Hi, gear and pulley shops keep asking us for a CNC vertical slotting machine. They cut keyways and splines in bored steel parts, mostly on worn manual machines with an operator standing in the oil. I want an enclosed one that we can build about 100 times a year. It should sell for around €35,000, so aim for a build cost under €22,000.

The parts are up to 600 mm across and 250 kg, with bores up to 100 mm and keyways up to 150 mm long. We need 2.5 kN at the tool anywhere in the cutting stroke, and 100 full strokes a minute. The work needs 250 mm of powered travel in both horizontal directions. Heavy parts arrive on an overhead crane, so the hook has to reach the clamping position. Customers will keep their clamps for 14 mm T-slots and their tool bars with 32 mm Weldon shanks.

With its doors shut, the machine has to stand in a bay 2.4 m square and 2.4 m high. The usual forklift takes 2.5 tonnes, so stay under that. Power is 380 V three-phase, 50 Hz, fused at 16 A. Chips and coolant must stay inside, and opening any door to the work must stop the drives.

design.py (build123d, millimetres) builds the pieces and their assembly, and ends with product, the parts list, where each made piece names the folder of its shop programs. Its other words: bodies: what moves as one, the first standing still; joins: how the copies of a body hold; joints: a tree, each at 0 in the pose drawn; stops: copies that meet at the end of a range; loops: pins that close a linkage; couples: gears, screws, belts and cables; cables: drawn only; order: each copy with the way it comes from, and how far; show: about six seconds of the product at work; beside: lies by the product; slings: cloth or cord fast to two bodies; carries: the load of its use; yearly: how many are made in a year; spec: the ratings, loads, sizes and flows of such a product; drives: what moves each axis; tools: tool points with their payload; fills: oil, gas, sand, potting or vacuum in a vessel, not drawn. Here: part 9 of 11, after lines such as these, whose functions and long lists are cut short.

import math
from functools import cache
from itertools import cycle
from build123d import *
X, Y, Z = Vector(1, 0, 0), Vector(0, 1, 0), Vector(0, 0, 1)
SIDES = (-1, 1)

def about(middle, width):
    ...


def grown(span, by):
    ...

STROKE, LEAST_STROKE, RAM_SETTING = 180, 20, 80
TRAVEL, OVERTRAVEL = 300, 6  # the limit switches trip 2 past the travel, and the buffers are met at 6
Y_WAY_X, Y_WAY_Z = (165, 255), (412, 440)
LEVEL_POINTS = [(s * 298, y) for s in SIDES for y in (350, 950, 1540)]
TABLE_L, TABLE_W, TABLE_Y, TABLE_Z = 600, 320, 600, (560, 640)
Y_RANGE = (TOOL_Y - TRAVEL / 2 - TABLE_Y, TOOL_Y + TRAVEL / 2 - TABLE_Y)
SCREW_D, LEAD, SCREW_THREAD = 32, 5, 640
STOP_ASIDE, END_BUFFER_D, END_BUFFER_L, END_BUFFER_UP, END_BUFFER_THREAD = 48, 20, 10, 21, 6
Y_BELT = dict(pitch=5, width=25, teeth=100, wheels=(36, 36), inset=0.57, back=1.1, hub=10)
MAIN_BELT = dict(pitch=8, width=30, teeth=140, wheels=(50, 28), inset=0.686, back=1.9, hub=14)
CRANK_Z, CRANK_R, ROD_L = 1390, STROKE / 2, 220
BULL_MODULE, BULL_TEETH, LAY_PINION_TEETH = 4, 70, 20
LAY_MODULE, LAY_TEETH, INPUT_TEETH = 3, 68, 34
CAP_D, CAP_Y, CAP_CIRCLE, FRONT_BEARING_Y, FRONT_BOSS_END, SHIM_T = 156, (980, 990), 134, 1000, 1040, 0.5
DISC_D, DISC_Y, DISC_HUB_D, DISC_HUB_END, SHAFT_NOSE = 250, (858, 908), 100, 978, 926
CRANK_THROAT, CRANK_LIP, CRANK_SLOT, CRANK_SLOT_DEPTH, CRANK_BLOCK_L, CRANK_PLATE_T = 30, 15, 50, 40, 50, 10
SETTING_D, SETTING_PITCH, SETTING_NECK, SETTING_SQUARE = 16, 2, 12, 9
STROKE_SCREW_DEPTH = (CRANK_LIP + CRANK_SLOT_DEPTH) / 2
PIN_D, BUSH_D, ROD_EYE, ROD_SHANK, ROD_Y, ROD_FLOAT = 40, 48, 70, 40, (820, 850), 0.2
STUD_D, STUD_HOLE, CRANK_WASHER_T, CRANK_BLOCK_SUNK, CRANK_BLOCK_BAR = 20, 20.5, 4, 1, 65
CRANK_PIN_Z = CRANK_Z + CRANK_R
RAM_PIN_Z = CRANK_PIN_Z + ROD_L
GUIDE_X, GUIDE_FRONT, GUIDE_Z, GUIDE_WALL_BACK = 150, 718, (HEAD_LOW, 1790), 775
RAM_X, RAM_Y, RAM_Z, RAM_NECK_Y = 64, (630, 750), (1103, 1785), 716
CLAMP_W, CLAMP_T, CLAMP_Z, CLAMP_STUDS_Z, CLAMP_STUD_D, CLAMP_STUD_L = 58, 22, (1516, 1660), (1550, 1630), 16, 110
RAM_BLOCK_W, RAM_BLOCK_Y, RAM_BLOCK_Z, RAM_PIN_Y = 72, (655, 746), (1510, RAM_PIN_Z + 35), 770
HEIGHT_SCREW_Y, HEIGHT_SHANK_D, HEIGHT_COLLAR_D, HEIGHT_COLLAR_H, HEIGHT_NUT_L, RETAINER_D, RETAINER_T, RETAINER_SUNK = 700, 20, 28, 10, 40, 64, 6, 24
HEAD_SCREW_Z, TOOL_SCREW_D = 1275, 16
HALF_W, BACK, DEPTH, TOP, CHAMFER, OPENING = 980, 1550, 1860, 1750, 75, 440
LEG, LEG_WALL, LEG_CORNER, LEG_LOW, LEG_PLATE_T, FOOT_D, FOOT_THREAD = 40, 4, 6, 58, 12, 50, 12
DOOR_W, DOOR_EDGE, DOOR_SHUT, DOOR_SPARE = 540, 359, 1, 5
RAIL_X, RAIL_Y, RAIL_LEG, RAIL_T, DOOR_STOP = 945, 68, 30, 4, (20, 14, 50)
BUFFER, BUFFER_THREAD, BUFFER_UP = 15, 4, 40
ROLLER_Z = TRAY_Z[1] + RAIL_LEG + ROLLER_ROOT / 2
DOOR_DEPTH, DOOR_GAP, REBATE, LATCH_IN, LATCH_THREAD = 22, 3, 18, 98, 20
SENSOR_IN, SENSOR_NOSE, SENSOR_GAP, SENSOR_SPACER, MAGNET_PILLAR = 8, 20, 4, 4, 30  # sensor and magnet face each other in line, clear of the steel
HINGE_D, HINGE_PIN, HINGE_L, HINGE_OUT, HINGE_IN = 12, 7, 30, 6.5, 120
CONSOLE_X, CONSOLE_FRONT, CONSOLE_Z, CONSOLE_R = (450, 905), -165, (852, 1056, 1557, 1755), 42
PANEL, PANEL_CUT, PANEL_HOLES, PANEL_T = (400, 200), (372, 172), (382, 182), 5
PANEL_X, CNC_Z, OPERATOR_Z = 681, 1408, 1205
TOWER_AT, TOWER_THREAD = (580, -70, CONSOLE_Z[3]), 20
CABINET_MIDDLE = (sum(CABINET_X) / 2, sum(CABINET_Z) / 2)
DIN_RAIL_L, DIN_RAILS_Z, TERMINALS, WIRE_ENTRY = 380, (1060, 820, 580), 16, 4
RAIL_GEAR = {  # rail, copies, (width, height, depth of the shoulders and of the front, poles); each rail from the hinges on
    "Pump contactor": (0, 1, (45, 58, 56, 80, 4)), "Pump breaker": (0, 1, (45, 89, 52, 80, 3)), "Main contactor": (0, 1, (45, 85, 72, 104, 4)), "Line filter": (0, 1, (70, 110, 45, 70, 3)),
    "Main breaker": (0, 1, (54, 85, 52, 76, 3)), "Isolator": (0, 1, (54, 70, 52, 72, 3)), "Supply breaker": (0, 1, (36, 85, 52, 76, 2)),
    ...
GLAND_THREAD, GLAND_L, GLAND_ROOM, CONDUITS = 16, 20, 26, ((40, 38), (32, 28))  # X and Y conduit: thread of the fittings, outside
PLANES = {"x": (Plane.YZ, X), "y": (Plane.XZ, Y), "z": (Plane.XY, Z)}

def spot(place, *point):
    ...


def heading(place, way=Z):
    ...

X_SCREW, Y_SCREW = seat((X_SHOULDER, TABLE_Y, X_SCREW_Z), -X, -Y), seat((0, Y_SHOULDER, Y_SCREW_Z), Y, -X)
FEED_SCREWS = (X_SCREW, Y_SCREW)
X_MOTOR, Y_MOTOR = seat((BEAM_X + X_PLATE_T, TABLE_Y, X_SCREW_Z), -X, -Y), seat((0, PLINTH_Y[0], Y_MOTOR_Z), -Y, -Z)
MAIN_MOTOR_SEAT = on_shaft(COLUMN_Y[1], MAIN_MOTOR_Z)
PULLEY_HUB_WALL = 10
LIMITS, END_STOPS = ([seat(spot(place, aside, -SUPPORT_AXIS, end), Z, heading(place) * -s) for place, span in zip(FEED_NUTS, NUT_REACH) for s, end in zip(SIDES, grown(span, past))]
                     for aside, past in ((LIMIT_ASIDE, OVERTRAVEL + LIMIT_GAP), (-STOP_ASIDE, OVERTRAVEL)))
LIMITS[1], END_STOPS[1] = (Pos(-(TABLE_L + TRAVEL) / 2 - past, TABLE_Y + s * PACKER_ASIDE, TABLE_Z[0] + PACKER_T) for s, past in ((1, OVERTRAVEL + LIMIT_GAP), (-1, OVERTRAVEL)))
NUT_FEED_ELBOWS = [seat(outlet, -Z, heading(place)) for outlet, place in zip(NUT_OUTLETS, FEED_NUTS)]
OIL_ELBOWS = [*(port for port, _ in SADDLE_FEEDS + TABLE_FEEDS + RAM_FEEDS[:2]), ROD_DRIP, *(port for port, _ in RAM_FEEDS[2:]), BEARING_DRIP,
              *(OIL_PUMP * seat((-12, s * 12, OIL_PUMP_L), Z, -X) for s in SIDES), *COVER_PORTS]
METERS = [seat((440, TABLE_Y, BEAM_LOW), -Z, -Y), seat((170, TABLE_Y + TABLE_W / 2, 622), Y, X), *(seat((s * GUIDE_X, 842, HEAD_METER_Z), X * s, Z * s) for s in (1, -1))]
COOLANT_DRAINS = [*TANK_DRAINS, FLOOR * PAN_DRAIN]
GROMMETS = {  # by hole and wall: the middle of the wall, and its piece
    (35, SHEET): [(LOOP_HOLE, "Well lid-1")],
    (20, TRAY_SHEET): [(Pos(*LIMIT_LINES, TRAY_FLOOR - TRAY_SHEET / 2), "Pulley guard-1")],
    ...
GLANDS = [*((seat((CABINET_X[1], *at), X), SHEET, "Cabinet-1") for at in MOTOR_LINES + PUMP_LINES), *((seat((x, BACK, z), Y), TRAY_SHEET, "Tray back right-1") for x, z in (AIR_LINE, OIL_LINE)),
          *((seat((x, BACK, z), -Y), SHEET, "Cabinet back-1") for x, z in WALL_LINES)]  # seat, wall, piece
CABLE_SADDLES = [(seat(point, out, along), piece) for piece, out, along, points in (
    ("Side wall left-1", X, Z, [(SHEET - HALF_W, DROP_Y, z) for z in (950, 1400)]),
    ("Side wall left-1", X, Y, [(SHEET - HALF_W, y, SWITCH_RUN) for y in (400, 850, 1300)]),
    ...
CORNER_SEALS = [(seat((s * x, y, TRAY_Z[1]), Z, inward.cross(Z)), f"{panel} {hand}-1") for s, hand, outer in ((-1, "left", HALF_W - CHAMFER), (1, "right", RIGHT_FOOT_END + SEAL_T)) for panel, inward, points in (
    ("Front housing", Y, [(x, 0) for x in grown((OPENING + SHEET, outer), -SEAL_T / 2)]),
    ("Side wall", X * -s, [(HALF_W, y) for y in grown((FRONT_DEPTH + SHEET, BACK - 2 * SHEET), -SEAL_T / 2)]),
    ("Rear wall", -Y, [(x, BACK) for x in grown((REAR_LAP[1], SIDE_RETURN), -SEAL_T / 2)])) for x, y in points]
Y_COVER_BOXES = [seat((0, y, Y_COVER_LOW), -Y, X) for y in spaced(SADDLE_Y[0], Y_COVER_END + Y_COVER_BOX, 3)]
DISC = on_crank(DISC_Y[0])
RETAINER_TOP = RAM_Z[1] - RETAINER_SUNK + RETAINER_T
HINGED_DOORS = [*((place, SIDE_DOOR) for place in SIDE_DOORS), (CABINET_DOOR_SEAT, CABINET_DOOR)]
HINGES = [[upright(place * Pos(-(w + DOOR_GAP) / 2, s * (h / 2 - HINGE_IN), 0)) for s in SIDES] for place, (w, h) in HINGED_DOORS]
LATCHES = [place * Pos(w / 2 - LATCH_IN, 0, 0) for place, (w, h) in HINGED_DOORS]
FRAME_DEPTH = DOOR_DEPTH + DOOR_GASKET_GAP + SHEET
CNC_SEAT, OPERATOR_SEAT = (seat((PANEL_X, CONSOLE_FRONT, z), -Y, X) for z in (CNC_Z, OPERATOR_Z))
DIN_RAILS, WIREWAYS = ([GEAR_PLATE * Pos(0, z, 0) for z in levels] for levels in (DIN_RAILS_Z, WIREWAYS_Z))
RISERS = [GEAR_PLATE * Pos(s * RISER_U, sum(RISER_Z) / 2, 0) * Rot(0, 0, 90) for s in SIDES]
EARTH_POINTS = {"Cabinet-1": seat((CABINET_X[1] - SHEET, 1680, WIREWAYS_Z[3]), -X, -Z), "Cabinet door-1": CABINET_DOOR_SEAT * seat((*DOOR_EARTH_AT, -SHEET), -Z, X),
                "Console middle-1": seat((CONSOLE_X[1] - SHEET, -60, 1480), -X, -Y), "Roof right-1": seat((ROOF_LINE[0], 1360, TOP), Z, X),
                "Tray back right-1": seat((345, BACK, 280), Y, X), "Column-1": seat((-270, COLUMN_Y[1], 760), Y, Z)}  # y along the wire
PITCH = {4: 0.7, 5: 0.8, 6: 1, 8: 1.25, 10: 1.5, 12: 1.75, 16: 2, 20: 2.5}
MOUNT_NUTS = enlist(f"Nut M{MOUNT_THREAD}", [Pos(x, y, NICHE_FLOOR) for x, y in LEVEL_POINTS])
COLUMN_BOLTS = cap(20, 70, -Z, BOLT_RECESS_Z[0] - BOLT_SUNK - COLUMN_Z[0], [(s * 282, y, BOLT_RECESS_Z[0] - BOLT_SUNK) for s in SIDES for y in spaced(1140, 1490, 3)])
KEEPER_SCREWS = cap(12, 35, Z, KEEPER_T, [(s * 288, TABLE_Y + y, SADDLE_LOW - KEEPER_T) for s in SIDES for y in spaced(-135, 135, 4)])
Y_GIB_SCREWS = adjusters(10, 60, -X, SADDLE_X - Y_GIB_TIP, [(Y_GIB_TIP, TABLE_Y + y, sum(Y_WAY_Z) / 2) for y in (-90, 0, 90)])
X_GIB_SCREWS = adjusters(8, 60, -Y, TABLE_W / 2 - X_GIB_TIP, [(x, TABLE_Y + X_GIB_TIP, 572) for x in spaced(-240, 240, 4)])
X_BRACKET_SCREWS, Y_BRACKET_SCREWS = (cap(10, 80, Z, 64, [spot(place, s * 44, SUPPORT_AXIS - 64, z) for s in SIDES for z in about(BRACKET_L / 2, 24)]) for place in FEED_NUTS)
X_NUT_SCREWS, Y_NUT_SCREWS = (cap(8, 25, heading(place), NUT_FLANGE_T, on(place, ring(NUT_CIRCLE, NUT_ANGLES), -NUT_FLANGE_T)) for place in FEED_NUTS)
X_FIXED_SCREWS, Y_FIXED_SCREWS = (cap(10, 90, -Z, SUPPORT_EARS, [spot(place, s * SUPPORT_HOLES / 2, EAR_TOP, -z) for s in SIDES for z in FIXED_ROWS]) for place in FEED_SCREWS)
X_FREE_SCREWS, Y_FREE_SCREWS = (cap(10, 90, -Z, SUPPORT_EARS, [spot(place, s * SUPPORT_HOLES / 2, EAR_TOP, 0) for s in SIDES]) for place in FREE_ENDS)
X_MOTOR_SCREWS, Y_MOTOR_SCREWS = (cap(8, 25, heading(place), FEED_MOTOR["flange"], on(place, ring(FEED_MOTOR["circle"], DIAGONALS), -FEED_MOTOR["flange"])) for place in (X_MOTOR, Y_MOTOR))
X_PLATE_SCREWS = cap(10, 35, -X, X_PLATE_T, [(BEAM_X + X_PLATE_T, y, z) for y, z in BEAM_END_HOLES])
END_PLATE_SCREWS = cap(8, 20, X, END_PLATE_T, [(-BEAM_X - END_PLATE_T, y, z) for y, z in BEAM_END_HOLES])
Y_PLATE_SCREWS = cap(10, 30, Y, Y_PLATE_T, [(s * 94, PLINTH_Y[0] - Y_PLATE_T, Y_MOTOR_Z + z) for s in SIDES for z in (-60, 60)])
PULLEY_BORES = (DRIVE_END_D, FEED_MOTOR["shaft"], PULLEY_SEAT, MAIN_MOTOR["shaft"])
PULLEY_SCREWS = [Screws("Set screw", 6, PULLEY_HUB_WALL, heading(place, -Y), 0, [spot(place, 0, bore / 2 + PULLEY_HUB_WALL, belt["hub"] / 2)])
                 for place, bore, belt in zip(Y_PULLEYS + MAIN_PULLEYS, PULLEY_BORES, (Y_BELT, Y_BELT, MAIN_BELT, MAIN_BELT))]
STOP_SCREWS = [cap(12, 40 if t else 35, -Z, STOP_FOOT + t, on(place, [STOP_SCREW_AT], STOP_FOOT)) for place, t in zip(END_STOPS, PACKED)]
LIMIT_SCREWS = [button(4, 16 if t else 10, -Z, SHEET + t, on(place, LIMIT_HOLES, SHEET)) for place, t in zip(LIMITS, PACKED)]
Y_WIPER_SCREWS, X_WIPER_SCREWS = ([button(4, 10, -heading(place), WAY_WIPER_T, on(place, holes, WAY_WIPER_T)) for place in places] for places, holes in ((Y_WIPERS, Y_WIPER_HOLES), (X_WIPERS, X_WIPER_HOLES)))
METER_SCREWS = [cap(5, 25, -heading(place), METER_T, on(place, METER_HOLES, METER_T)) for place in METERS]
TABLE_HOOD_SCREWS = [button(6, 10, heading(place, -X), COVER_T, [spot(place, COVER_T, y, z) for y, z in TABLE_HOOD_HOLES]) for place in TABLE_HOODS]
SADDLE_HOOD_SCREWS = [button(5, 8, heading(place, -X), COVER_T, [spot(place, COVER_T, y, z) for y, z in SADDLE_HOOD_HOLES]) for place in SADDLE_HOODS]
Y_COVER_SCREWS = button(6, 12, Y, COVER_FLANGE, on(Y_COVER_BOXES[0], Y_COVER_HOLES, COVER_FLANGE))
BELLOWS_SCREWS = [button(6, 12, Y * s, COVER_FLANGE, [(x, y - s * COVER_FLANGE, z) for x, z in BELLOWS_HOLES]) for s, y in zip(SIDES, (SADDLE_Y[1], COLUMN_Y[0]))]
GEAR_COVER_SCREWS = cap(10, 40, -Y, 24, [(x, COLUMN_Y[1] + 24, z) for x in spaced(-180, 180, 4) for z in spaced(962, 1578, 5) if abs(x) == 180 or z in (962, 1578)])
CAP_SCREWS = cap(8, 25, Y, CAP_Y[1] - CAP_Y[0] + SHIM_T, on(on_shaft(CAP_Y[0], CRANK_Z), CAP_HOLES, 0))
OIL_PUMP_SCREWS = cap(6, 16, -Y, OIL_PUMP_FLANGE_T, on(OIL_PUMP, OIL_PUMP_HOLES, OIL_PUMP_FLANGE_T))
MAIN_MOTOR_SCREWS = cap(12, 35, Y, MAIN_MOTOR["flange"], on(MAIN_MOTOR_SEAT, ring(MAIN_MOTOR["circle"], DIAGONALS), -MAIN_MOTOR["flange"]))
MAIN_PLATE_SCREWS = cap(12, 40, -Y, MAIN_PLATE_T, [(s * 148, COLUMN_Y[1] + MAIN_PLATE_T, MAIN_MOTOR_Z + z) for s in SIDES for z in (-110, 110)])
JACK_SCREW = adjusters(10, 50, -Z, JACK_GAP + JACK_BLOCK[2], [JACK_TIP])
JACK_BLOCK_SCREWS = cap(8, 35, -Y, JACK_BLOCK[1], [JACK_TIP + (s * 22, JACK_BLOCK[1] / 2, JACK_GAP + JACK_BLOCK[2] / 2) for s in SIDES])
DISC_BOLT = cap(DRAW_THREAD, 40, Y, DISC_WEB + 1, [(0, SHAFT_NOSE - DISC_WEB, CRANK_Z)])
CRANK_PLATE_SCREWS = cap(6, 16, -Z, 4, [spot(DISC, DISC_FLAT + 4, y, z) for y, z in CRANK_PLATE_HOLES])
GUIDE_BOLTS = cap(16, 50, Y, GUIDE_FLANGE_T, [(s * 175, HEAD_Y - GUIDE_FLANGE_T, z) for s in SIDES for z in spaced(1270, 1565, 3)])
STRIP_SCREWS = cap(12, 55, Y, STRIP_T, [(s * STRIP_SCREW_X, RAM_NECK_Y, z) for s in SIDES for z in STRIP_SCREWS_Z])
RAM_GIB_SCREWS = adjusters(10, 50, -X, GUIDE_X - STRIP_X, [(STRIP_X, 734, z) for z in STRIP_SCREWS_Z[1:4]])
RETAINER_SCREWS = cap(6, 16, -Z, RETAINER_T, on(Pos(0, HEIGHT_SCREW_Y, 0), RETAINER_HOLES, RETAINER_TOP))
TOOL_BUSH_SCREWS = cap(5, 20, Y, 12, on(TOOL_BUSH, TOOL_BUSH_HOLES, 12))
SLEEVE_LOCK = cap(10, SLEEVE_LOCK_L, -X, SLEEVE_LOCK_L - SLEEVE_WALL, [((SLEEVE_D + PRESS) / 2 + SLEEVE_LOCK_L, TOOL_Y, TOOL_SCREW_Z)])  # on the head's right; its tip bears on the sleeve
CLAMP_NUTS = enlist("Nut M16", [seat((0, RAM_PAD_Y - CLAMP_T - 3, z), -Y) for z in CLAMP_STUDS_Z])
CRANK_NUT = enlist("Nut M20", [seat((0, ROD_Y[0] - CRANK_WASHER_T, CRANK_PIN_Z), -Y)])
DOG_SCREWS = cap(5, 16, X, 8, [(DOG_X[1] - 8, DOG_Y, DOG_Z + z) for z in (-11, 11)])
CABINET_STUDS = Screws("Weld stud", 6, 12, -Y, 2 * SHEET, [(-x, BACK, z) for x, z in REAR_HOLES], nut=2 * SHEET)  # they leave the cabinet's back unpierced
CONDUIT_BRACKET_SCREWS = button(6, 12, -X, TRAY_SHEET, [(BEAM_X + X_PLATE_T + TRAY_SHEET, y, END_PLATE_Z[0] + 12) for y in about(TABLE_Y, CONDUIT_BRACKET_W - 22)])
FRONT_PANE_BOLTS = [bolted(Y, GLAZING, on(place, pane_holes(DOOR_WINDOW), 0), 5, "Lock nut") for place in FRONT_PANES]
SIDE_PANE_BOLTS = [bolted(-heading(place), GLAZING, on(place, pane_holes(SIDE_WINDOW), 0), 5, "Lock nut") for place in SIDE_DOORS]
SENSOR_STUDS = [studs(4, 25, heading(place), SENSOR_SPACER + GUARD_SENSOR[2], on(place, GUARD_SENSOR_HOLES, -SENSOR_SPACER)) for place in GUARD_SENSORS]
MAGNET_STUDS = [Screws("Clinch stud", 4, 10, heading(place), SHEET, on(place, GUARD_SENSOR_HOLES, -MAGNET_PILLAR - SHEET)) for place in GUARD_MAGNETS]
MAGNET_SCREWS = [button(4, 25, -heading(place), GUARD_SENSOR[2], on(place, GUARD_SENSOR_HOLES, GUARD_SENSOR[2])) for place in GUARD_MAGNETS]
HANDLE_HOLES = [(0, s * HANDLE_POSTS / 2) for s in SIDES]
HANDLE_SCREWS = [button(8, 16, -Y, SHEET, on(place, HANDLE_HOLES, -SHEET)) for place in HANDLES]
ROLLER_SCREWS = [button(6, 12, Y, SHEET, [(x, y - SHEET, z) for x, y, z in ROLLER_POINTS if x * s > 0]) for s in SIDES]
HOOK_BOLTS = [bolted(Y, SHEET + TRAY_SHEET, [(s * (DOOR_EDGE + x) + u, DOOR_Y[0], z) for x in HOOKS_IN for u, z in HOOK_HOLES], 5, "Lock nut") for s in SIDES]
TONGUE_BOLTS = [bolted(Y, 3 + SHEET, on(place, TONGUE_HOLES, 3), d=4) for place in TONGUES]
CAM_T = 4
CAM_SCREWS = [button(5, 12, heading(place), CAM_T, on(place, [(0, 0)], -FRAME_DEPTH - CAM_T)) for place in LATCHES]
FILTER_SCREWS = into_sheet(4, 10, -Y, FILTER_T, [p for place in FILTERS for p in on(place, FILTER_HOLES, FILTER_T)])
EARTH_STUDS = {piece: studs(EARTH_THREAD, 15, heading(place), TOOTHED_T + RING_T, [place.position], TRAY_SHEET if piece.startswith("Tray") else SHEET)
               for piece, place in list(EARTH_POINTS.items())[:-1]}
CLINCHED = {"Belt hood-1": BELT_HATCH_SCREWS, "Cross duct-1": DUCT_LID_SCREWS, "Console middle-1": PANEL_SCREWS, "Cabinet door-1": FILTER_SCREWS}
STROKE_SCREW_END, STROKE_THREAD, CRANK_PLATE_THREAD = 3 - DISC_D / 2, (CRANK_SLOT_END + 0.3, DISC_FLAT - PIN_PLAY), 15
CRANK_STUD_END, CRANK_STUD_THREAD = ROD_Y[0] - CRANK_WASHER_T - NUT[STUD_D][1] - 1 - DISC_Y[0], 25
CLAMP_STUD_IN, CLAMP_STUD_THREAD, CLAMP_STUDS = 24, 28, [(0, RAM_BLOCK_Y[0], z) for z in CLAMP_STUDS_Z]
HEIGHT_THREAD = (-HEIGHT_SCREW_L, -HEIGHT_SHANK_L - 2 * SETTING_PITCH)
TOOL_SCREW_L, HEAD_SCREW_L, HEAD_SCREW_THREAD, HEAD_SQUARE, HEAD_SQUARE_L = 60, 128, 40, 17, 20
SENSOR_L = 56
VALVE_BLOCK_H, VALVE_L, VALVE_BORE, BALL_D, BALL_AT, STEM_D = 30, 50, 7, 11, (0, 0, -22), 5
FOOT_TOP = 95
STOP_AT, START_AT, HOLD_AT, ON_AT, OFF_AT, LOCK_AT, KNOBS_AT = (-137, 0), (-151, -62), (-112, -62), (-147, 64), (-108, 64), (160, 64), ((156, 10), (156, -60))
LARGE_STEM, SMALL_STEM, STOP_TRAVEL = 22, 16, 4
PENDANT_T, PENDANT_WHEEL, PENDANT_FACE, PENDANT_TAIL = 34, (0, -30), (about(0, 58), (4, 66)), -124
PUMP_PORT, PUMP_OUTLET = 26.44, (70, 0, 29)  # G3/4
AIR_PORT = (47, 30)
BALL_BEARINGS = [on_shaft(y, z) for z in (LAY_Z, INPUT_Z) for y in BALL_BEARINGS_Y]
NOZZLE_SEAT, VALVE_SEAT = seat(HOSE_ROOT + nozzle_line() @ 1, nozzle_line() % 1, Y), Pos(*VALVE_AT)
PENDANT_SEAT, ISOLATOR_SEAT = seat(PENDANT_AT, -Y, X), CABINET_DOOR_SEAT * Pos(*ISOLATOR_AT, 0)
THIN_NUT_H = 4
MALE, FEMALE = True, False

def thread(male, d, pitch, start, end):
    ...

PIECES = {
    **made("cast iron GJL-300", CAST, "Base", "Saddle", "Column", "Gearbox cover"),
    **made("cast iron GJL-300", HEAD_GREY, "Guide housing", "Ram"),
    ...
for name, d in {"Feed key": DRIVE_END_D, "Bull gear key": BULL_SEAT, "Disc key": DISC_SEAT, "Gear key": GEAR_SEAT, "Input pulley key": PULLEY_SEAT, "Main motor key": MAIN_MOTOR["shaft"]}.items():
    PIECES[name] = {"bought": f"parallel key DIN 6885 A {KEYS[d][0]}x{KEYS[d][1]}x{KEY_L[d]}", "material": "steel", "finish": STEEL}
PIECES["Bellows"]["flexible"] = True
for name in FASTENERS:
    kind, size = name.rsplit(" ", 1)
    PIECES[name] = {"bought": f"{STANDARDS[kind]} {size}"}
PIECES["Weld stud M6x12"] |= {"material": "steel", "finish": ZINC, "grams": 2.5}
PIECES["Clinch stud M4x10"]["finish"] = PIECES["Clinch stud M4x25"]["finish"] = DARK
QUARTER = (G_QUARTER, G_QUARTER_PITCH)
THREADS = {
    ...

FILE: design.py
    "Stroke screw": [thread(MALE, SETTING_D, SETTING_PITCH, *STROKE_THREAD)],
    "Crank block": [thread(FEMALE, SETTING_D, SETTING_PITCH, *[(x, 0, STROKE_SCREW_DEPTH) for x in about(CRANK_R, CRANK_BLOCK_L)]),
                    thread(MALE, STUD_D, PITCH[STUD_D], (CRANK_R, 0, CRANK_STUD_END), (CRANK_R, 0, CRANK_STUD_END + CRANK_STUD_THREAD))],
    "Height screw": [thread(MALE, SETTING_D, SETTING_PITCH, *HEIGHT_THREAD)],
    "Ram block": [thread(FEMALE, SETTING_D, SETTING_PITCH, *[(0, HEIGHT_SCREW_Y, RAM_BLOCK_Z[1] - z) for z in (0, HEIGHT_NUT_L)]),
                  *[thread(FEMALE, CLAMP_STUD_D, PITCH[CLAMP_STUD_D], (0, RAM_BLOCK_Y[0], z), (0, RAM_BLOCK_Y[0] + CLAMP_STUD_THREAD, z)) for z in CLAMP_STUDS_Z]],
    "Head screw": [thread(MALE, STUD_D, PITCH[STUD_D], -HEAD_SCREW_L, HEAD_SCREW_THREAD - HEAD_SCREW_L)],
    "Ram": [thread(FEMALE, STUD_D, PITCH[STUD_D], (0, RAM_NECK_Y, HEAD_SCREW_Z), (0, RAM_Y[1], HEAD_SCREW_Z))],
    "Tool screw": [thread(MALE, TOOL_SCREW_D, PITCH[TOOL_SCREW_D], 4 - TOOL_SCREW_L, 0)],
    "Proximity switch": [thread(MALE, 12, 1, -SENSOR_L, 0)], "Sensor nut": [thread(FEMALE, 12, 1, 0, THIN_NUT_H)],
    "Coolant valve": [thread(MALE, *QUARTER, 0, 10), thread(FEMALE, *QUARTER, -VALVE_L, 9 - VALVE_L)],
    "Valve hose tail": [thread(MALE, *QUARTER, -10, 0)], "Hose connector": [thread(MALE, *QUARTER, 0, 8)],
    "Pump hose tail": [thread(MALE, PUMP_PORT, 1.814, -10, 0)], "Coolant pump": [thread(FEMALE, PUMP_PORT, 1.814, PUMP_OUTLET, Vector(PUMP_OUTLET) - X * 15)],
    "Levelling foot": [thread(MALE, FOOT_THREAD, PITCH[FOOT_THREAD], 31, FOOT_TOP)],
    "Door handle": [thread(FEMALE, 8, PITCH[8], (*hole, 0), (*hole, 18)) for hole in HANDLE_HOLES], "Door roller": [thread(FEMALE, 6, PITCH[6], 0, 13)],
    "Latch body": [thread(MALE, LATCH_THREAD, 1.5, -18, 0)], "Latch handle": [thread(FEMALE, 5, PITCH[5], -FRAME_DEPTH - CAM_T, 10 - FRAME_DEPTH)],
    "Thin nut": [thread(FEMALE, LATCH_THREAD, 1.5, 0, THIN_NUT_H)], "Signal tower foot": [thread(MALE, TOWER_THREAD, 1.5, -14, 0)],
    **{name: [thread(MALE, LATCH_THREAD, 1.5, -14, 0)] for name in ("Cord gland", "Mains gland", "Isolator handle")},
    "Cable gland": [thread(MALE, GLAND_THREAD, 1.5, -14, 0)], "Gland nut": [thread(FEMALE, GLAND_THREAD, 1.5, 0, THIN_NUT_H)],
    "Magnet pillar": [thread(FEMALE, 4, PITCH[4], 0, MAGNET_PILLAR)], "End buffer": [thread(MALE, END_BUFFER_THREAD, PITCH[END_BUFFER_THREAD], -10, 0)],
    "Door buffer": [thread(MALE, BUFFER_THREAD, PITCH[BUFFER_THREAD], -10, 0)], "Air fitting": [thread(MALE, *QUARTER, -8, 0)],
    "Air unit": [thread(FEMALE, *QUARTER, *[(s * (AIR_PORT[0] - deep), 0, AIR_PORT[1]) for deep in (0, 9)]) for s in SIDES],
    "Air coupler": [thread(MALE, *QUARTER, -16, 0)], "Coupler nut": [thread(FEMALE, *QUARTER, 0, THIN_NUT_H)],
}
for name, bore, belt in zip(("Y screw pulley", "Y motor pulley", "Input pulley", "Main motor pulley"), PULLEY_BORES, (Y_BELT, Y_BELT, MAIN_BELT, MAIN_BELT)):
    THREADS[name] = [thread(FEMALE, 6, PITCH[6], *[(0, bore / 2 + out, belt["hub"] / 2) for out in (0, PULLEY_HUB_WALL)])]

for stem, nut, controls in ((LARGE_STEM, "Large button nut", ("Emergency stop switch", "Cycle start button", "Feed hold button")),
                            (SMALL_STEM, "Small button nut", ("Control on button", "Control off button", "Program key switch", "Override knob"))):
    THREADS |= {nut: [thread(FEMALE, stem, 1, 0, THIN_NUT_H)], **{name: [thread(MALE, stem, 1, -20, 0)] for name in controls}}
for axis, (d, _) in zip("XY", CONDUITS):
    THREADS |= {f"{axis} conduit gland": [thread(MALE, d, 1.5, -12, 0)], f"{axis} conduit nut": [thread(FEMALE, d, 1.5, 0, THIN_NUT_H)]}
for name, s in {"Saddle": Y_GIB_SCREWS, "Table": X_GIB_SCREWS, "Guide housing": RAM_GIB_SCREWS}.items():
    THREADS[name] = [thread(FEMALE, s.d, PITCH[s.d], p + s.way * s.grip, p + s.way * (s.grip + 2.5 * s.d)) for p in s.points]
for name, threads in THREADS.items():
    PIECES[name]["threads"] = threads


def nth(k, *names):
    return [f"{name}-{k}" for name in names]


def one(*names):
    return nth(1, *names)


def copies(name, last, first=1):
    return [f"{name}-{k}" for k in range(first, last + 1)]


def pair(name, k):
    return copies(name, 2 * k, 2 * k - 1)


def hinges(half, k):
    """The pins or sockets of a swing door."""
    return (pair(f"Hinge {half}", 1), pair(f"Right hinge {half}", 1), pair(f"Hinge {half}", 2))[k - 1]


def fixings(*patterns):
    return [name for screws in patterns for name in screws.all]


def earth_stack(piece):
    return nth(list(EARTH_POINTS).index(piece) + 1, "Toothed washer", "Earth terminal")


# ---------------------------------------------------------------- what moves as one
HANDS = ((1, "left"), (2, "right"))
X_FEED_ELBOW, Y_FEED_ELBOW = copies("Oil elbow", len(OIL_ELBOWS + NUT_FEED_ELBOWS))[-2:]
SWING_DOORS = ((1, "left side"), (2, "right side"), (3, "cabinet"))
LEAVES = [*copies("Side door", 2), "Cabinet door-1"]
BODIES = {
    "frame": ["Base-1"],
    "saddle": [*one("Saddle", "Y gib", "Fixed support", "Free support", "X motor plate", "Conduit bracket", "Saddle end plate", "Feed motor case", "Y cover outer"),
               *nth(2, "Nut bracket", "Ball nut", "Flange elbow", "X conduit gland", "X conduit nut"), Y_FEED_ELBOW, *copies("Stop packer", 2),
               *copies("Keeper", 2), *copies("Saddle hood", 2), *copies("Limit bracket", 2), *copies("Limit switch", 2), *copies("Limit nut", 4), *copies("Y way wiper", 4),
               "Oil distributor-1", *copies("Oil elbow", 3), *copies("Stop block", 2), *copies("End buffer", 2), *copies("Hood wiper", 2), *pair("Dowel", 4),
               *fixings(KEEPER_SCREWS, Y_GIB_SCREWS, Y_BRACKET_SCREWS, Y_NUT_SCREWS, X_FIXED_SCREWS, X_FREE_SCREWS, X_PLATE_SCREWS, END_PLATE_SCREWS, X_MOTOR_SCREWS,
                        CONDUIT_BRACKET_SCREWS, Y_COVER_SCREWS, BELLOWS_SCREWS[0], *STOP_SCREWS[:2], METER_SCREWS[0], *SADDLE_HOOD_SCREWS, *LIMIT_SCREWS[:2], *Y_WIPER_SCREWS)],
    "table": [*one("Table", "X gib", "Nut bracket", "Ball nut", "Flange elbow"), X_FEED_ELBOW, *copies("Table hood", 2), *pair("Dowel", 3), *copies("X way wiper", 4), "Oil distributor-2", *copies("Oil elbow", 6, 4),
              *fixings(X_GIB_SCREWS, X_BRACKET_SCREWS, X_NUT_SCREWS, METER_SCREWS[1], *TABLE_HOOD_SCREWS, *X_WIPER_SCREWS)],
    "x screw": one("Ball screw", "Fixed bearing", "Free bearing", "Bearing lock nut", "Coupling", "Feed motor shaft"),
    "y screw": [*nth(2, "Ball screw", "Fixed bearing", "Free bearing", "Bearing lock nut"), *one("Y screw pulley", "Feed key"), *PULLEY_SCREWS[0].all],
    "y motor": [*nth(2, "Feed motor shaft", "Feed key"), "Y motor pulley-1", *PULLEY_SCREWS[1].all],
    "way cover": ["Y cover middle-1"],
    "main motor": [*one("Main motor shaft", "Main motor pulley", "Main motor key"), *PULLEY_SCREWS[3].all],
    "input shaft": [*one("Input shaft", "Input pinion", "Input pulley", "Input pulley key"), *nth(2, "Gear key", "Gear spacer"), *pair("Bearing inner ring", 2), *PULLEY_SCREWS[2].all],
    "layshaft": [*one("Layshaft", "Lay gear", "Gear key", "Gear spacer", "Gear oil pump rotor"), *pair("Bearing inner ring", 1)],
    "crank": [*one("Main shaft", "Bull gear", "Bull gear key", "Main spacer", "Front bearing cone", "Rear bearing cone", "Disc key", "Crank disc", "Crank plate"), *fixings(DISC_BOLT, CRANK_PLATE_SCREWS)],
    "stroke screw": ["Stroke screw-1"],
    "crank pin": [*one("Crank block", "Crank pin", "Crank washer"), *CRANK_NUT],
    "rod": [*one("Connecting rod", "Rod wick", "Oil nipple"), *copies("Rod bush", 2)],
    "ram": [*one("Ram", "Screw retainer", "Tool head", "Tool sleeve", "Tool screw bush", "Tool screw", "Head screw", "Ram dog"), *fixings(RETAINER_SCREWS, TOOL_BUSH_SCREWS, SLEEVE_LOCK, DOG_SCREWS)],
    "ram block": [*one("Ram block", "Ram pin", "Clamp plate"), *copies("Clamp stud", 2), *copies("Clamp washer", 2), *CLAMP_NUTS],
    "height screw": ["Height screw-1"],
    "emergency stop": ["Emergency stop button-1"],
    "handwheel": ["Pendant wheel-1"],
    "coolant valve": ["Valve lever-1"],
    "cabinet door": [*one("Cabinet door", "Isolator handle", "Filter fan", "Outlet filter"), "Thin nut-7", *earth_stack("Cabinet door-1"), *fixings(FILTER_SCREWS, EARTH_STUDS["Cabinet door-1"])],
}
for k, hand in HANDS:
    BODIES[f"{hand} door"] = [f"Door {hand}-1", *nth(k, "Front pane gasket", "Front pane", "Front pane frame", "Door handle", "Handle grip", "Switch tongue", "Door shoe"), *pair("Door cheek", k), *pair("Door roller", k),
                              *pair("Door hook", k), *fixings(HOOK_BOLTS[k - 1], FRONT_PANE_BOLTS[k - 1], HANDLE_SCREWS[k - 1], ROLLER_SCREWS[k - 1], TONGUE_BOLTS[k - 1])]
    BODIES[f"{hand} side door"] = [*nth(k, "Side door", "Side pane gasket", "Side pane", "Side pane frame", "Guard magnet"), *pair("Magnet pillar", k),
                                   *fixings(SIDE_PANE_BOLTS[k - 1], MAGNET_STUDS[k - 1], MAGNET_SCREWS[k - 1])]
BODIES["left door"].append("Door edge seal-1")
for k, door in SWING_DOORS:
    BODIES[f"{door} door"] += [*hinges("socket", k), *nth(k, "Latch body", "Thin nut")]
    BODIES[f"{door} latch"] = [*nth(k, "Latch handle", "Latch cam"), *CAM_SCREWS[k - 1].all]


def joined(how, to, *others):
    return [[to, other, how] for other in others]


TRAY_LEGS = [*copies("Front leg", 2), *copies("Leg", 2)]
JOINS = [
    *joined("press", "Base-1", *copies("Column dowel", 2)), *joined("press", "Table-1", *pair("Dowel", 3)), *joined("press", "Saddle-1", *pair("Dowel", 4)),
    *joined("press", "Column-1", "Front bearing cup-1", *copies("Dowel", 4)),
    *joined("press", "Gearbox cover-1", "Rear bearing cup-1", "Input shaft seal-1"),
    *joined("press", "Bearing cap-1", "Main shaft seal-1"),
    *joined("press", "Main shaft-1", *one("Bull gear", "Crank disc", "Front bearing cone", "Rear bearing cone")),
    *joined("press", "Layshaft-1", "Lay gear-1", *pair("Bearing inner ring", 1)),
    *joined("press", "Input shaft-1", "Input pinion-1", *pair("Bearing inner ring", 2)),
    *joined("press", "Connecting rod-1", *copies("Rod bush", 2), "Rod wick-1"),
    ["Ram pin-1", "Ram block-1", "press"], ["Tool sleeve-1", "Tool head-1", "press"], ["Hole plug-1", "Guide housing-1", "press"],
    *[[*nth(k, "Free bearing", "Ball screw"), "press"] for k in (1, 2)],  # a push fit behind a circlip
    ["Coupling-1", "Ball screw-1", "clamp"], ["Coupling-1", "Feed motor shaft-1", "clamp"],
    *joined("weld", "Tray floor-1", *one("Tray front", "Tray back left", "Tray back right"), *copies("Tray side", 2), *TRAY_LEGS, *one("Coaming left", "Coaming right", "Drain pan")),
    *[[f"Coaming {hand}-1", f"Tray back {hand}-1", "weld"] for _, hand in HANDS], ["Ledge seal-1", "Tray front-1", "glue"], ["Tank boss-3", "Drain pan-1", "weld"],
    *[[f"Corner seal-{k}", panel, "glue"] for k, (_, panel) in enumerate(CORNER_SEALS, 1)], *joined("glue", "Rear wall middle-1", *copies("Column seal", 2)),
    *[[f"Base seal-{k}", f"Tray back {hand}-1", "glue"] for k, hand in HANDS],
    ["Coaming left-1", "Coaming right-1", "weld"], ["Hose stub-1", "Drain pan-1", "weld"], *[[basket, "Tray floor-1", "rests"] for basket in copies("Chip basket", 2)],
    *[[f"{piece}-{k}", leg, "weld"] for piece in ("Leg plate", "Lashing lug") for k, leg in enumerate(TRAY_LEGS, 1)],
    *joined("weld", "Tray side-1", *copies("Lashing lug", 6, 5), "Tray back left-1"),
    *joined("weld", "Tray front-1", "Air recess-1", *copies("Tray side", 2)), ["Tray back right-1", "Tray side-2", "weld"],
    *joined("weld", "Door rail-1", *copies("Door stop", 4)),
    *joined("weld", "Console bottom-1", "Console pocket-1", *copies("Console bottom cheek", 2)), *joined("weld", "Console pocket-1", *copies("Pocket shelf", 2)),
    *joined("weld", "Console top-1", *copies("Console top cheek", 2)),
    *joined("weld", "Cabinet-1", "Cabinet face-1", *CABINET_STUDS.names, *copies("Plate standoff", 4), *copies("Cabinet leg", 4)),
    *joined("weld", "Cabinet face-1", "Cabinet door frame-1", *hinges("pin", 3)),
    ["Cabinet door gasket-1", "Cabinet door frame-1", "glue"], *[[piece, *stud.names, "press"] for piece, stud in EARTH_STUDS.items()],
    *[[f"Cable saddle-{k}", piece, "weld"] for k, (_, piece) in enumerate(CABLE_SADDLES, 1)], *[[piece, nut, "press"] for piece, screws in CLINCHED.items() for nut in screws.inserts],
    *[[*nth(k, f"{name} cover", name), "snap"] for name, places in (("Wireway", WIREWAYS), ("Riser", RISERS)) for k, _ in enumerate(places, 1)],
    *joined("press", "Terminal-1", *copies("Terminal bridge", 2)),
    *[join for k in (1, 2, 3) for join in joined("clamp", f"DIN rail-{k}", *pair("End clamp", k))],
    *[[plate, leg, "weld"] for plate, leg in zip(copies("Leg plate", 12, 5), copies("Tank leg", 4) + copies("Cabinet leg", 4))],
    *joined("weld", "Coolant tank-1", *one("Tank baffle", "Tank handle"), *copies("Tank boss", 2), *copies("Lid bar", 2), *copies("Tank leg", 4), "Hose stub-2"), ["Door edge seal-1", "Door left-1", "glue"],
    *[[f"Grommet {hole}x{wall}-{k}", owner, "snap"] for (hole, wall), seats in GROMMETS.items() for k, (_, owner) in enumerate(seats, 1)],
    ["Duct nose-1", "Roof duct-1", "weld"], ["Sill cap-1", "Sill-1", "glue"], ["Duct end-1", "Cross duct-1", "weld"],
    *joined("glue", "Pendant-1", *copies("Pendant magnet", 4)), *joined("magnet", "Console bottom-1", *copies("Pendant magnet", 4)),
]
for k, hand in HANDS:
    JOINS += [*joined("weld", f"Door {hand}-1", *pair("Door cheek", k), f"Door shoe-{k}"), *joined("weld", f"Side wall {hand}-1", f"Side door frame-{k}", *hinges("pin", k)),
              *joined("weld", f"Front housing {hand}-1", f"Front top {hand}-1", f"Switch pad-{k}"), [f"Door wiper-{k}", f"Front housing {hand}-1", "glue"],
              [*nth(k, "Handle grip", "Door handle"), "glue"], [*nth(k, "Hood wiper", "Saddle hood"), "glue"], [f"Tray seal-{k}", f"Coaming {hand}-1", "glue"], [*nth(k, "Side door gasket", "Side door frame"), "glue"],
              *joined("press", f"Side door frame-{k}", *SENSOR_STUDS[k - 1].names), *joined("press", f"Side door-{k}", *MAGNET_STUDS[k - 1].names)]
for k, leaf in enumerate(LEAVES, 1):
    JOINS += joined("weld", leaf, *hinges("socket", k))


def listed(point):
    return [round(n, 3) + 0.0 for n in point]


def joint(name, kind, on_body, at, axis, span=None, moves=None, **more):
    return {"name": name, "type": kind, "on": on_body, "moves": moves or name, "at": listed(at), "axis": listed(axis), **({"range": list(span)} if span else {}), **more}


RAM_PIN_AT, X_RANGE = (0, sum(ROD_Y) / 2, RAM_PIN_Z), about(0, TRAVEL)
DOOR_RANGE = (-DOOR_SPARE, DOOR_EDGE - DOOR_SHUT)
HINGE_LINES = [(spot(places[0], 0, 0, HINGE_OUT), -heading(door, Y)) for places, (door, _) in zip(HINGES, HINGED_DOORS)]
JOINTS = [
    joint("y axis", "slide", "frame", (0, TABLE_Y, Y_WAY_Z[1]), Y, grown(Y_RANGE, OVERTRAVEL), "saddle"),
    joint("x axis", "slide", "saddle", (0, TABLE_Y, TABLE_Z[0]), X, grown(X_RANGE, OVERTRAVEL), "table"),
    joint("x screw", "hinge", "saddle", X_SCREW.position, X),
    joint("y screw", "hinge", "frame", Y_SCREW.position, Y),
    joint("y motor", "hinge", "frame", Y_MOTOR.position, Y),
    joint("way cover", "slide", "frame", Y_COVER_BOXES[1].position, Y, [n / 2 for n in grown(Y_RANGE, OVERTRAVEL)]),
    joint("crank", "hinge", "frame", (0, FRONT_BEARING_Y, CRANK_Z), Y),
    joint("layshaft", "hinge", "frame", BALL_BEARINGS[0].position, Y),
    joint("input shaft", "hinge", "frame", BALL_BEARINGS[2].position, Y),
    joint("main motor", "hinge", "frame", MAIN_MOTOR_SEAT.position, Y),
    joint("stroke setting", "slide", "crank", (0, DISC_Y[0], CRANK_PIN_Z), -Z, (0, (STROKE - LEAST_STROKE) / 2), "crank pin", holds_by=one("Crank pin", "Crank disc")),
    joint("stroke screw", "hinge", "crank", spot(DISC, 0, 0, STROKE_SCREW_DEPTH), Z, (0, 180 * (STROKE - LEAST_STROKE) / SETTING_PITCH)),
    joint("rod", "hinge", "crank pin", (0, sum(ROD_Y) / 2, CRANK_PIN_Z), Y),
    joint("ram", "slide", "frame", (0, RAM_Y[1], sum(GUIDE_Z) / 2), Z, (-STROKE, 0)),
    joint("ram setting", "slide", "ram", (0, HEIGHT_SCREW_Y, RAM_PIN_Z), -Z, (0, RAM_SETTING), "ram block", holds_by=one("Clamp plate", "Ram")),
    joint("height screw", "hinge", "ram", (0, HEIGHT_SCREW_Y, RETAINER_TOP), Z, (0, 360 * RAM_SETTING / SETTING_PITCH)),
    joint("emergency stop", "slide", "frame", spot(OPERATOR_SEAT, *STOP_AT, PANEL_T), Y, (0, STOP_TRAVEL), holds_by=one("Emergency stop button", "Emergency stop switch")),
    joint("handwheel", "hinge", "frame", spot(PENDANT_SEAT, *PENDANT_WHEEL, PENDANT_T), Y, holds_by=one("Pendant wheel", "Pendant")),
    joint("coolant valve", "hinge", "frame", spot(VALVE_SEAT, *BALL_AT), X, (0, 90), holds_by=one("Valve lever", "Coolant valve")),
    *[joint(f"{hand} door", "slide", "frame", (s * DOOR_EDGE, RAIL_Y, ROLLER_Z), X * -s, DOOR_RANGE) for s, (k, hand) in zip(SIDES, HANDS)],
]
for k, door in SWING_DOORS:
    JOINTS += [joint(f"{door} door", "hinge", "frame", *HINGE_LINES[k - 1], (0, 180), after={f"{door} latch": 90}),  # upright, so it stays where it is left; open, it lifts off its pins
               joint(f"{door} latch", "hinge", f"{door} door", LATCHES[k - 1].position, heading(LATCHES[k - 1]), (0, 90), holds_by=nth(k, "Latch handle", "Latch body"))]

STOPS = [{"joint": f"{hand} door", "at": at, "between": [f"Door {hand}-1", stop]} for k, hand in HANDS for at, stop in zip(reversed(DOOR_RANGE), pair("Door buffer", k))]
STOPS += [{"joint": axis, "at": at, "between": [striker, f"End buffer-{k}"]}
          for axis, span, ends in (("x axis", X_RANGE, (("Table-1", 2), ("Nut bracket-1", 1))), ("y axis", Y_RANGE, (("Nut bracket-2", 3), ("Nut bracket-2", 4))))
          for at, (striker, k) in zip(grown(span, OVERTRAVEL), ends)]
BULL_RATIO, LAY_RATIO, BELT_RATIO = BULL_TEETH / LAY_PINION_TEETH, LAY_TEETH / INPUT_TEETH, MAIN_BELT["wheels"][0] / MAIN_BELT["wheels"][1]
COUPLES = [
    *[{"follows": f"{axis} screw", "drive": f"{axis} axis", "ratio": -360 / LEAD, "between": nth(k, "Ball screw", "Ball nut"), "unit": True} for k, axis in enumerate("xy", 1)],
    {"follows": "y motor", "drive": "y screw", "between": one("Y motor pulley", "Y screw pulley"), "belt": "Y belt-1"},
    {"follows": "way cover", "drive": "y axis", "ratio": 0.5, "between": one("Y cover middle", "Y cover outer")},  # the outer box drags it by its rim, by fits and starts
    {"follows": "layshaft", "drive": "crank", "ratio": -BULL_RATIO, "between": one("Layshaft", "Bull gear")},
    {"follows": "input shaft", "drive": "layshaft", "ratio": -LAY_RATIO, "between": one("Input pinion", "Lay gear")},
    {"follows": "main motor", "drive": "input shaft", "between": one("Main motor pulley", "Input pulley"), "belt": "Main belt-1"},
    {"follows": "stroke setting", "drive": "stroke screw", "ratio": SETTING_PITCH / 360, "between": one("Crank block", "Stroke screw")},
    {"follows": "ram setting", "drive": "height screw", "ratio": SETTING_PITCH / 360, "between": one("Ram block", "Height screw")},
]


# ---------------------------------------------------------------- order of assembly
def put(way, travel, *names):
    return {"put": list(names), "from": listed(way), "travel": travel}


def each(way, travel, *names):
    return [put(way, travel, name) for name in names]


def led(names, *moves):
    return {"put": names, "path": [listed(move) for move in moves]}


def aside(name, first, *steps):
    return {"group": name, "steps": [{"put": first}, *steps]}


# Ways between a fastening and the open air: the places reached in turn, x on the fastening's own side.
OVERHEAD = ("z", TOP + 150)
BY_MIDDLE = (("y", 400), ("x", 300), OVERHEAD)
BY_WALL = (("x", 920), OVERHEAD)
BY_LEDGE = (("y", 120), ("x", 300), OVERHEAD)
BY_SILL = (("z", 480), ("x", 250), ("y", 120), OVERHEAD)
BY_REAR = (("y", 1400), ("x", 400), OVERHEAD)
UNDER_ROOF = (("z", 1640), *BY_MIDDLE)
ROUND_DOOR = (("x", 910), *UNDER_ROOF)
BY_PANEL = (("z", CNC_Z), ("x", PANEL_X), ("y", 2 * CONSOLE_FRONT))
BY_CABINET = (("y", 1700), ("x", -CABINET_MIDDLE[0]), ("z", CABINET_MIDDLE[1]), ("y", DEPTH + 100))
SIDEWAYS = (("x", 480),)
UNDER_HEAD = (("z", 1000), ("y", 0))


def fetched(names, middles, first, via):
    steps = {}
    for name, at in zip(names, middles):
        moves, at = [first], at + first
        for axis, to in via:
            way = PLANES[axis][1] * (math.copysign(1, at.X) if axis == "x" else 1)
            moves.append(way * (to - at.dot(way)))
            at += moves[-1]
        step = led([], *[move for move in moves if move.length > 0.01])
        steps.setdefault(str(step), step)["put"].append(name)
    return list(steps.values())


def screwed(*patterns, via=(), nuts_via=()):
    steps = []
    for s in patterns:
        steps += fetched(s.names, [p + s.way * s.length / 2 for p in s.points], -s.way * (s.length + (5 if via else 1)), via)
        if s.nuts:
            off = -s.grip - 1 if s.nut < s.grip else s.length - s.nut + 1
            steps += fetched(s.nuts, [p + s.way * s.nut for p in s.points], s.way * off, nuts_via)
    return steps


def screw_unit(k, name):
    way = heading(FEED_SCREWS[k - 1])
    return aside(name, nth(k, "Ball screw", "Ball nut"), put(Z, 10, f"Flange elbow-{k}"), put(-way, 130, *nth(k, "Fixed support", "Fixed bearing")), put(-way, 70, f"Bearing lock nut-{k}"))


def limit_unit(k):
    way = heading(LIMITS[k - 1], X)
    return [put(Z, 120, f"Limit bracket-{k}"), *screwed(LIMIT_SCREWS[k - 1]), led([f"Limit switch-{k}"], -way * 18, Z * 150), led([f"Limit nut-{2 * k}"], -way * 22, Z * 150), put(way, 10, f"Limit nut-{2 * k - 1}")]


def end_stop(k):
    return [aside(f"end stop {k}", [f"Stop block-{k}"], put(heading(END_STOPS[k - 1], X), 15, f"End buffer-{k}")),
            led([f"@end stop {k}"], *([X * 40] if k == 1 else []), Z * 120), *screwed(STOP_SCREWS[k - 1])]


def oil_unit(k):
    return [put(heading(METERS[k - 1]), 40, f"Oil distributor-{k}"), *screwed(METER_SCREWS[k - 1]), *[put(heading(OIL_ELBOWS[n - 1]), 10, f"Oil elbow-{n}") for n in range(3 * k - 2, 3 * k + 1)]]


def wipers(name, way, screws):
    return [*[put(way * s, 10, *pair(name, k)) for k, s in enumerate(SIDES, 1)], *screwed(*screws)]


def studded(pattern, *parts):
    """Studs are pressed in; then come the parts that they hold, and the nuts."""
    return [put(pattern.way, 10, *pattern.names), *each(pattern.way, pattern.length + 5, *parts), put(pattern.way, pattern.length, *pattern.nuts)]


def fittings_of(piece):
    """What a panel gets on the bench: cable saddles, earth stud, clinch nuts, grommets and glands."""
    steps = [put(heading(place), 50, f"Cable saddle-{k}") for k, (place, owner) in enumerate(CABLE_SADDLES, 1) if owner == piece]
    steps += [put(heading(place, Y), 50, f"Corner seal-{k}") for k, (place, owner) in enumerate(CORNER_SEALS, 1) if owner == piece]
    steps += studded(EARTH_STUDS[piece], *earth_stack(piece)) if piece in EARTH_STUDS else []
    steps += [put(CLINCHED[piece].way, 10, *CLINCHED[piece].inserts)] if piece in CLINCHED else []
    steps += [put(heading(place), 10, f"Grommet {hole}x{wall}-{k}") for (hole, wall), seats in GROMMETS.items() for k, (place, owner) in enumerate(seats, 1) if owner == piece]
    return steps + [put(heading(place) * s, 20, f"{part}-{k}") for k, (place, _, owner) in enumerate(GLANDS, 1) if owner == piece for s, part in ((1, "Cable gland"), (-1, "Gland nut"))]


def through_opening(way, steps):
    """The same steps, each begun through an opening that lies along way."""
    return [led(step["put"], Vector(step["from"]) * step["travel"], way * 400) for step in steps]


def fitted_out(name, way, travel, *steps):
    """A piece is completed on the bench, and then put in."""
    return [aside(name.lower(), one(name), *steps, *fittings_of(f"{name}-1")), put(way, travel, f"@{name.lower()}")]


def conduit_gland(axis, k):
    return [put(-Z, 20, f"{axis} conduit gland-{k}"), put(Z, 20, f"{axis} conduit nut-{k}")]


def plugged(k):
    return each(heading(COOLANT_DRAINS[k - 1]), 20, f"Tank boss-{k}", f"Oil plug-{k + 1}")


def rail_row(k):
    devices = [copy for name, (rail, count, _) in RAIL_GEAR.items() if rail == k - 1 for copy in copies(name, count)]
    return each(-X, DIN_RAIL_L, f"End clamp-{2 * k - 1}", *devices, f"End clamp-{2 * k}")


def gear_shaft(k, name, shaft, gear):
    front, rear = ([f"Bearing {race} ring-{n}" for race in ("outer", "inner")] for n in (2 * k - 1, 2 * k))
    return aside(name, [shaft], put(-Z, 20, f"Gear key-{k}"), *each(Y, 170, gear, f"Gear spacer-{k}"), put(-Y, 30, *front), put(Y, 100, *rear))


def sliding_door(k, hand):
    return aside(f"{hand} door", [f"Door {hand}-1"], put(Y, 220, *pair("Door cheek", k)), *each(Y, 60, *nth(k, "Front pane gasket", "Front pane", "Front pane frame")), *screwed(FRONT_PANE_BOLTS[k - 1]),
                 put(Y, 60, *pair("Door roller", k)), *screwed(ROLLER_SCREWS[k - 1]), *each(-Y, 20, *nth(k, "Door handle", "Handle grip")), *screwed(HANDLE_SCREWS[k - 1]),
                 put(-Y, 20, f"Switch tongue-{k}"), *screwed(TONGUE_BOLTS[k - 1]), put(Z, 40, f"Door shoe-{k}"), *([put(X, 10, "Door edge seal-1")] if hand == "left" else []))


def swing_door(k, name, via, *fittings):
    out, (pin, axis) = heading(LATCHES[k - 1]), HINGE_LINES[k - 1]
    return [aside(f"{name} door", [LEAVES[k - 1]], put(out, 20, *hinges("socket", k)), *fittings, put(out, 40, *nth(k, "Latch body", "Latch handle")), put(-out, 40, f"Thin nut-{k}")),
            led([f"@{name} door"], Z * 25, out * 100) | {"turn": {"at": listed(pin), "axis": listed(axis), "angle": 90}},
            *fetched([f"Latch cam-{k}"], CAM_SCREWS[k - 1].points, -out * 55, via), *screwed(CAM_SCREWS[k - 1], via=via)]


ORDER = [
    {"put": ["Base-1"]}, put(-Z, 150, *copies("Machine foot", 6)), *fetched(MOUNT_NUTS, [Vector(p) for p in LEVEL_POINTS], Z * 70, SIDEWAYS),
    put(Z, 100, *nth(2, "Free support", "Free bearing")), *screwed(Y_FREE_SCREWS), *limit_unit(3), *limit_unit(4), *end_stop(3), *end_stop(4), put(Z, 30, *copies("Column dowel", 2)),
    aside("saddle", ["Saddle-1"], put(-Z, 40, *pair("Dowel", 4)), put(-Z, 40, "Nut bracket-2"), *screwed(Y_BRACKET_SCREWS),
          put(Z, 100, *one("Free support", "Free bearing")), *screwed(X_FREE_SCREWS), *oil_unit(1)),
    put(Z, 120, "@saddle"), put(-Y, 500, "Y gib-1"), put(-Z, 30, *copies("Keeper", 2)), *screwed(KEEPER_SCREWS, Y_GIB_SCREWS), *wipers("Y way wiper", Y, Y_WIPER_SCREWS),
    screw_unit(2, "y screw"), put(-Y, 750, "@y screw"), *screwed(Y_NUT_SCREWS, via=(("y", 400), OVERHEAD)), *screwed(Y_FIXED_SCREWS), led([Y_FEED_ELBOW], -Z * 10, -Y * 50, Z * 200),
    aside("y motor", ["Y motor plate-1"], put(Y, 60, *nth(2, "Feed motor case", "Feed motor shaft")), *screwed(Y_MOTOR_SCREWS)), put(-Y, 180, "@y motor"), *screwed(Y_PLATE_SCREWS),
    put(-Z, 10, *copies("Feed key", 2)), put(-Y, 50, *one("Y screw pulley", "Y motor pulley")), *screwed(*PULLEY_SCREWS[:2]),
    {"put": ["Y belt-1"], "in_place": "wound"},  # endless: it goes on together with both pulleys
    aside("table", ["Table-1"], put(-Z, 40, *pair("Dowel", 3)), put(-Z, 40, "Nut bracket-1"), *screwed(X_BRACKET_SCREWS), *oil_unit(2)), put(X, 1000, "@table"), put(X, 800, "X gib-1"), *screwed(X_GIB_SCREWS),
    *wipers("X way wiper", X, X_WIPER_SCREWS),
    put(X, 400, "Limit bracket-1"), *screwed(LIMIT_SCREWS[0]), *each(X, 400, "Limit switch-1", "Limit nut-2"), led(["Limit nut-1"], -X * 10, Y * 40, X * 400),
    screw_unit(1, "x screw"), put(X, 850, "@x screw"), *screwed(X_NUT_SCREWS, via=(("x", 400), OVERHEAD)), *screwed(X_FIXED_SCREWS), led([X_FEED_ELBOW], -Z * 10, X * 50, Z * 200),
    *end_stop(1), put(Z, 40, *copies("Stop packer", 2)), *limit_unit(2), *end_stop(2),
    put(X, 100, "Coupling-1"), put(X, 20, "X motor plate-1"), *screwed(X_PLATE_SCREWS), put(X, 70, *one("Feed motor case", "Feed motor shaft")), *screwed(X_MOTOR_SCREWS),
    put(-X, 20, "Saddle end plate-1"), *screwed(END_PLATE_SCREWS),

    put(Z, 100, "Column-1"), *screwed(COLUMN_BOLTS, via=SIDEWAYS), put(Z, 40, *copies("Eye bolt", 2), "Breather-1"), put(-Y, 20, "Sight glass-1"), put(Y, 20, *pair("Dowel", 1)), put(-Y, 20, *pair("Dowel", 2)),
    aside("main shaft", ["Main shaft-1"], put(Z, 20, "Bull gear key-1"), *each(Y, 170, *one("Bull gear", "Main spacer")), put(Y, 30, *one("Rear bearing cone", "Rear bearing cup"))),  # the cup is pressed into the cover on the bench
    gear_shaft(1, "layshaft", "Layshaft-1", "Lay gear-1"), gear_shaft(2, "input shaft", "Input shaft-1", "Input pinion-1"),
    put(Y, 700, "@main shaft"), put(-Y, 110, *one("Front bearing cone", "Front bearing cup")), put(Y, 200, "@layshaft"), put(Y, 200, "@input shaft"),
    aside("gearbox cover", ["Gearbox cover-1"], put(-Y, 10, "Cover seal-1", "Oil jet-1")), put(Y, 130, "@gearbox cover"), *screwed(GEAR_COVER_SCREWS), put(Y, 70, "Input shaft seal-1"), put(Y, 20, "Oil plug-1"),
    put(Y, 30, *one("Gear oil pump", "Gear oil pump rotor")), *screwed(OIL_PUMP_SCREWS), put(Y, 15, *copies("Suction elbow", 2)), put(Y, 10, *copies("Oil elbow", 16, 13)),
    *each(-Y, 80, *one("Bearing shim", "Bearing cap", "Main shaft seal")), *screwed(CAP_SCREWS), led(["Disc key-1"], Z * 12, -Y * 80),
    aside("main motor", ["Main motor plate-1"], put(-Y, 90, *one("Main motor case", "Main motor shaft")), *screwed(MAIN_MOTOR_SCREWS)), put(Y, 260, "@main motor"), *screwed(MAIN_PLATE_SCREWS),
    aside("jack", ["Jack block-1"], *screwed(JACK_SCREW)), put(Y, 30, "@jack"), *screwed(JACK_BLOCK_SCREWS),
    put(-Z, 10, *one("Input pulley key", "Main motor key")), put(Y, 60, *one("Input pulley", "Main motor pulley")), *screwed(*PULLEY_SCREWS[2:]),
    {"put": ["Main belt-1"], "in_place": "wound"},  # endless: it goes on together with both pulleys

    aside("crank block", ["Crank block-1"], put(Z, 220, "Stroke screw-1")),
    put(-Y, 70, "Crank disc-1"), *screwed(DISC_BOLT, via=(("y", 0),)), put(Z, 260, "@crank block"), put(Z, 20, "Crank plate-1"), *screwed(CRANK_PLATE_SCREWS), put(-Y, 70, "Crank pin-1"),
    aside("rod", ["Connecting rod-1"], put(-Y, 40, *copies("Rod bush", 2)), put(Z, 20, "Rod wick-1"), put(X, 20, "Oil nipple-1")),
    aside("guide", ["Guide housing-1"], led(["@rod"], -Z * STROKE, Y * 120)), put(-Y, 150, "@guide"), *screwed(GUIDE_BOLTS),
    *[led([name], -Y * off, -Z * 60, X * 260) for name, off in (("Crank washer-1", 30), (*CRANK_NUT, 21))],  # through the hatch
    put(-X, 60, "Hole plug-1"), *oil_unit(3), *oil_unit(4),
    aside("ram block", ["Ram block-1"], put(Y, 60, "Ram pin-1")),
    aside("ram", ["Ram-1"], put(Y, 110, "@ram block"), put(-Y, 70, *copies("Clamp stud", 2)), put(-Y, 70, "Clamp plate-1"), put(-Y, 50, *copies("Clamp washer", 2)), put(-Y, 50, *CLAMP_NUTS),
          put(Z, 260, "Height screw-1"), put(Z, 40, "Screw retainer-1"), *screwed(RETAINER_SCREWS)),
    put(-Y, 130, "@ram"), put(-Y, 130, *copies("Guide strip", 2)), *screwed(STRIP_SCREWS, RAM_GIB_SCREWS), put(-X, 10, "Ram dog-1"), *screwed(DOG_SCREWS),
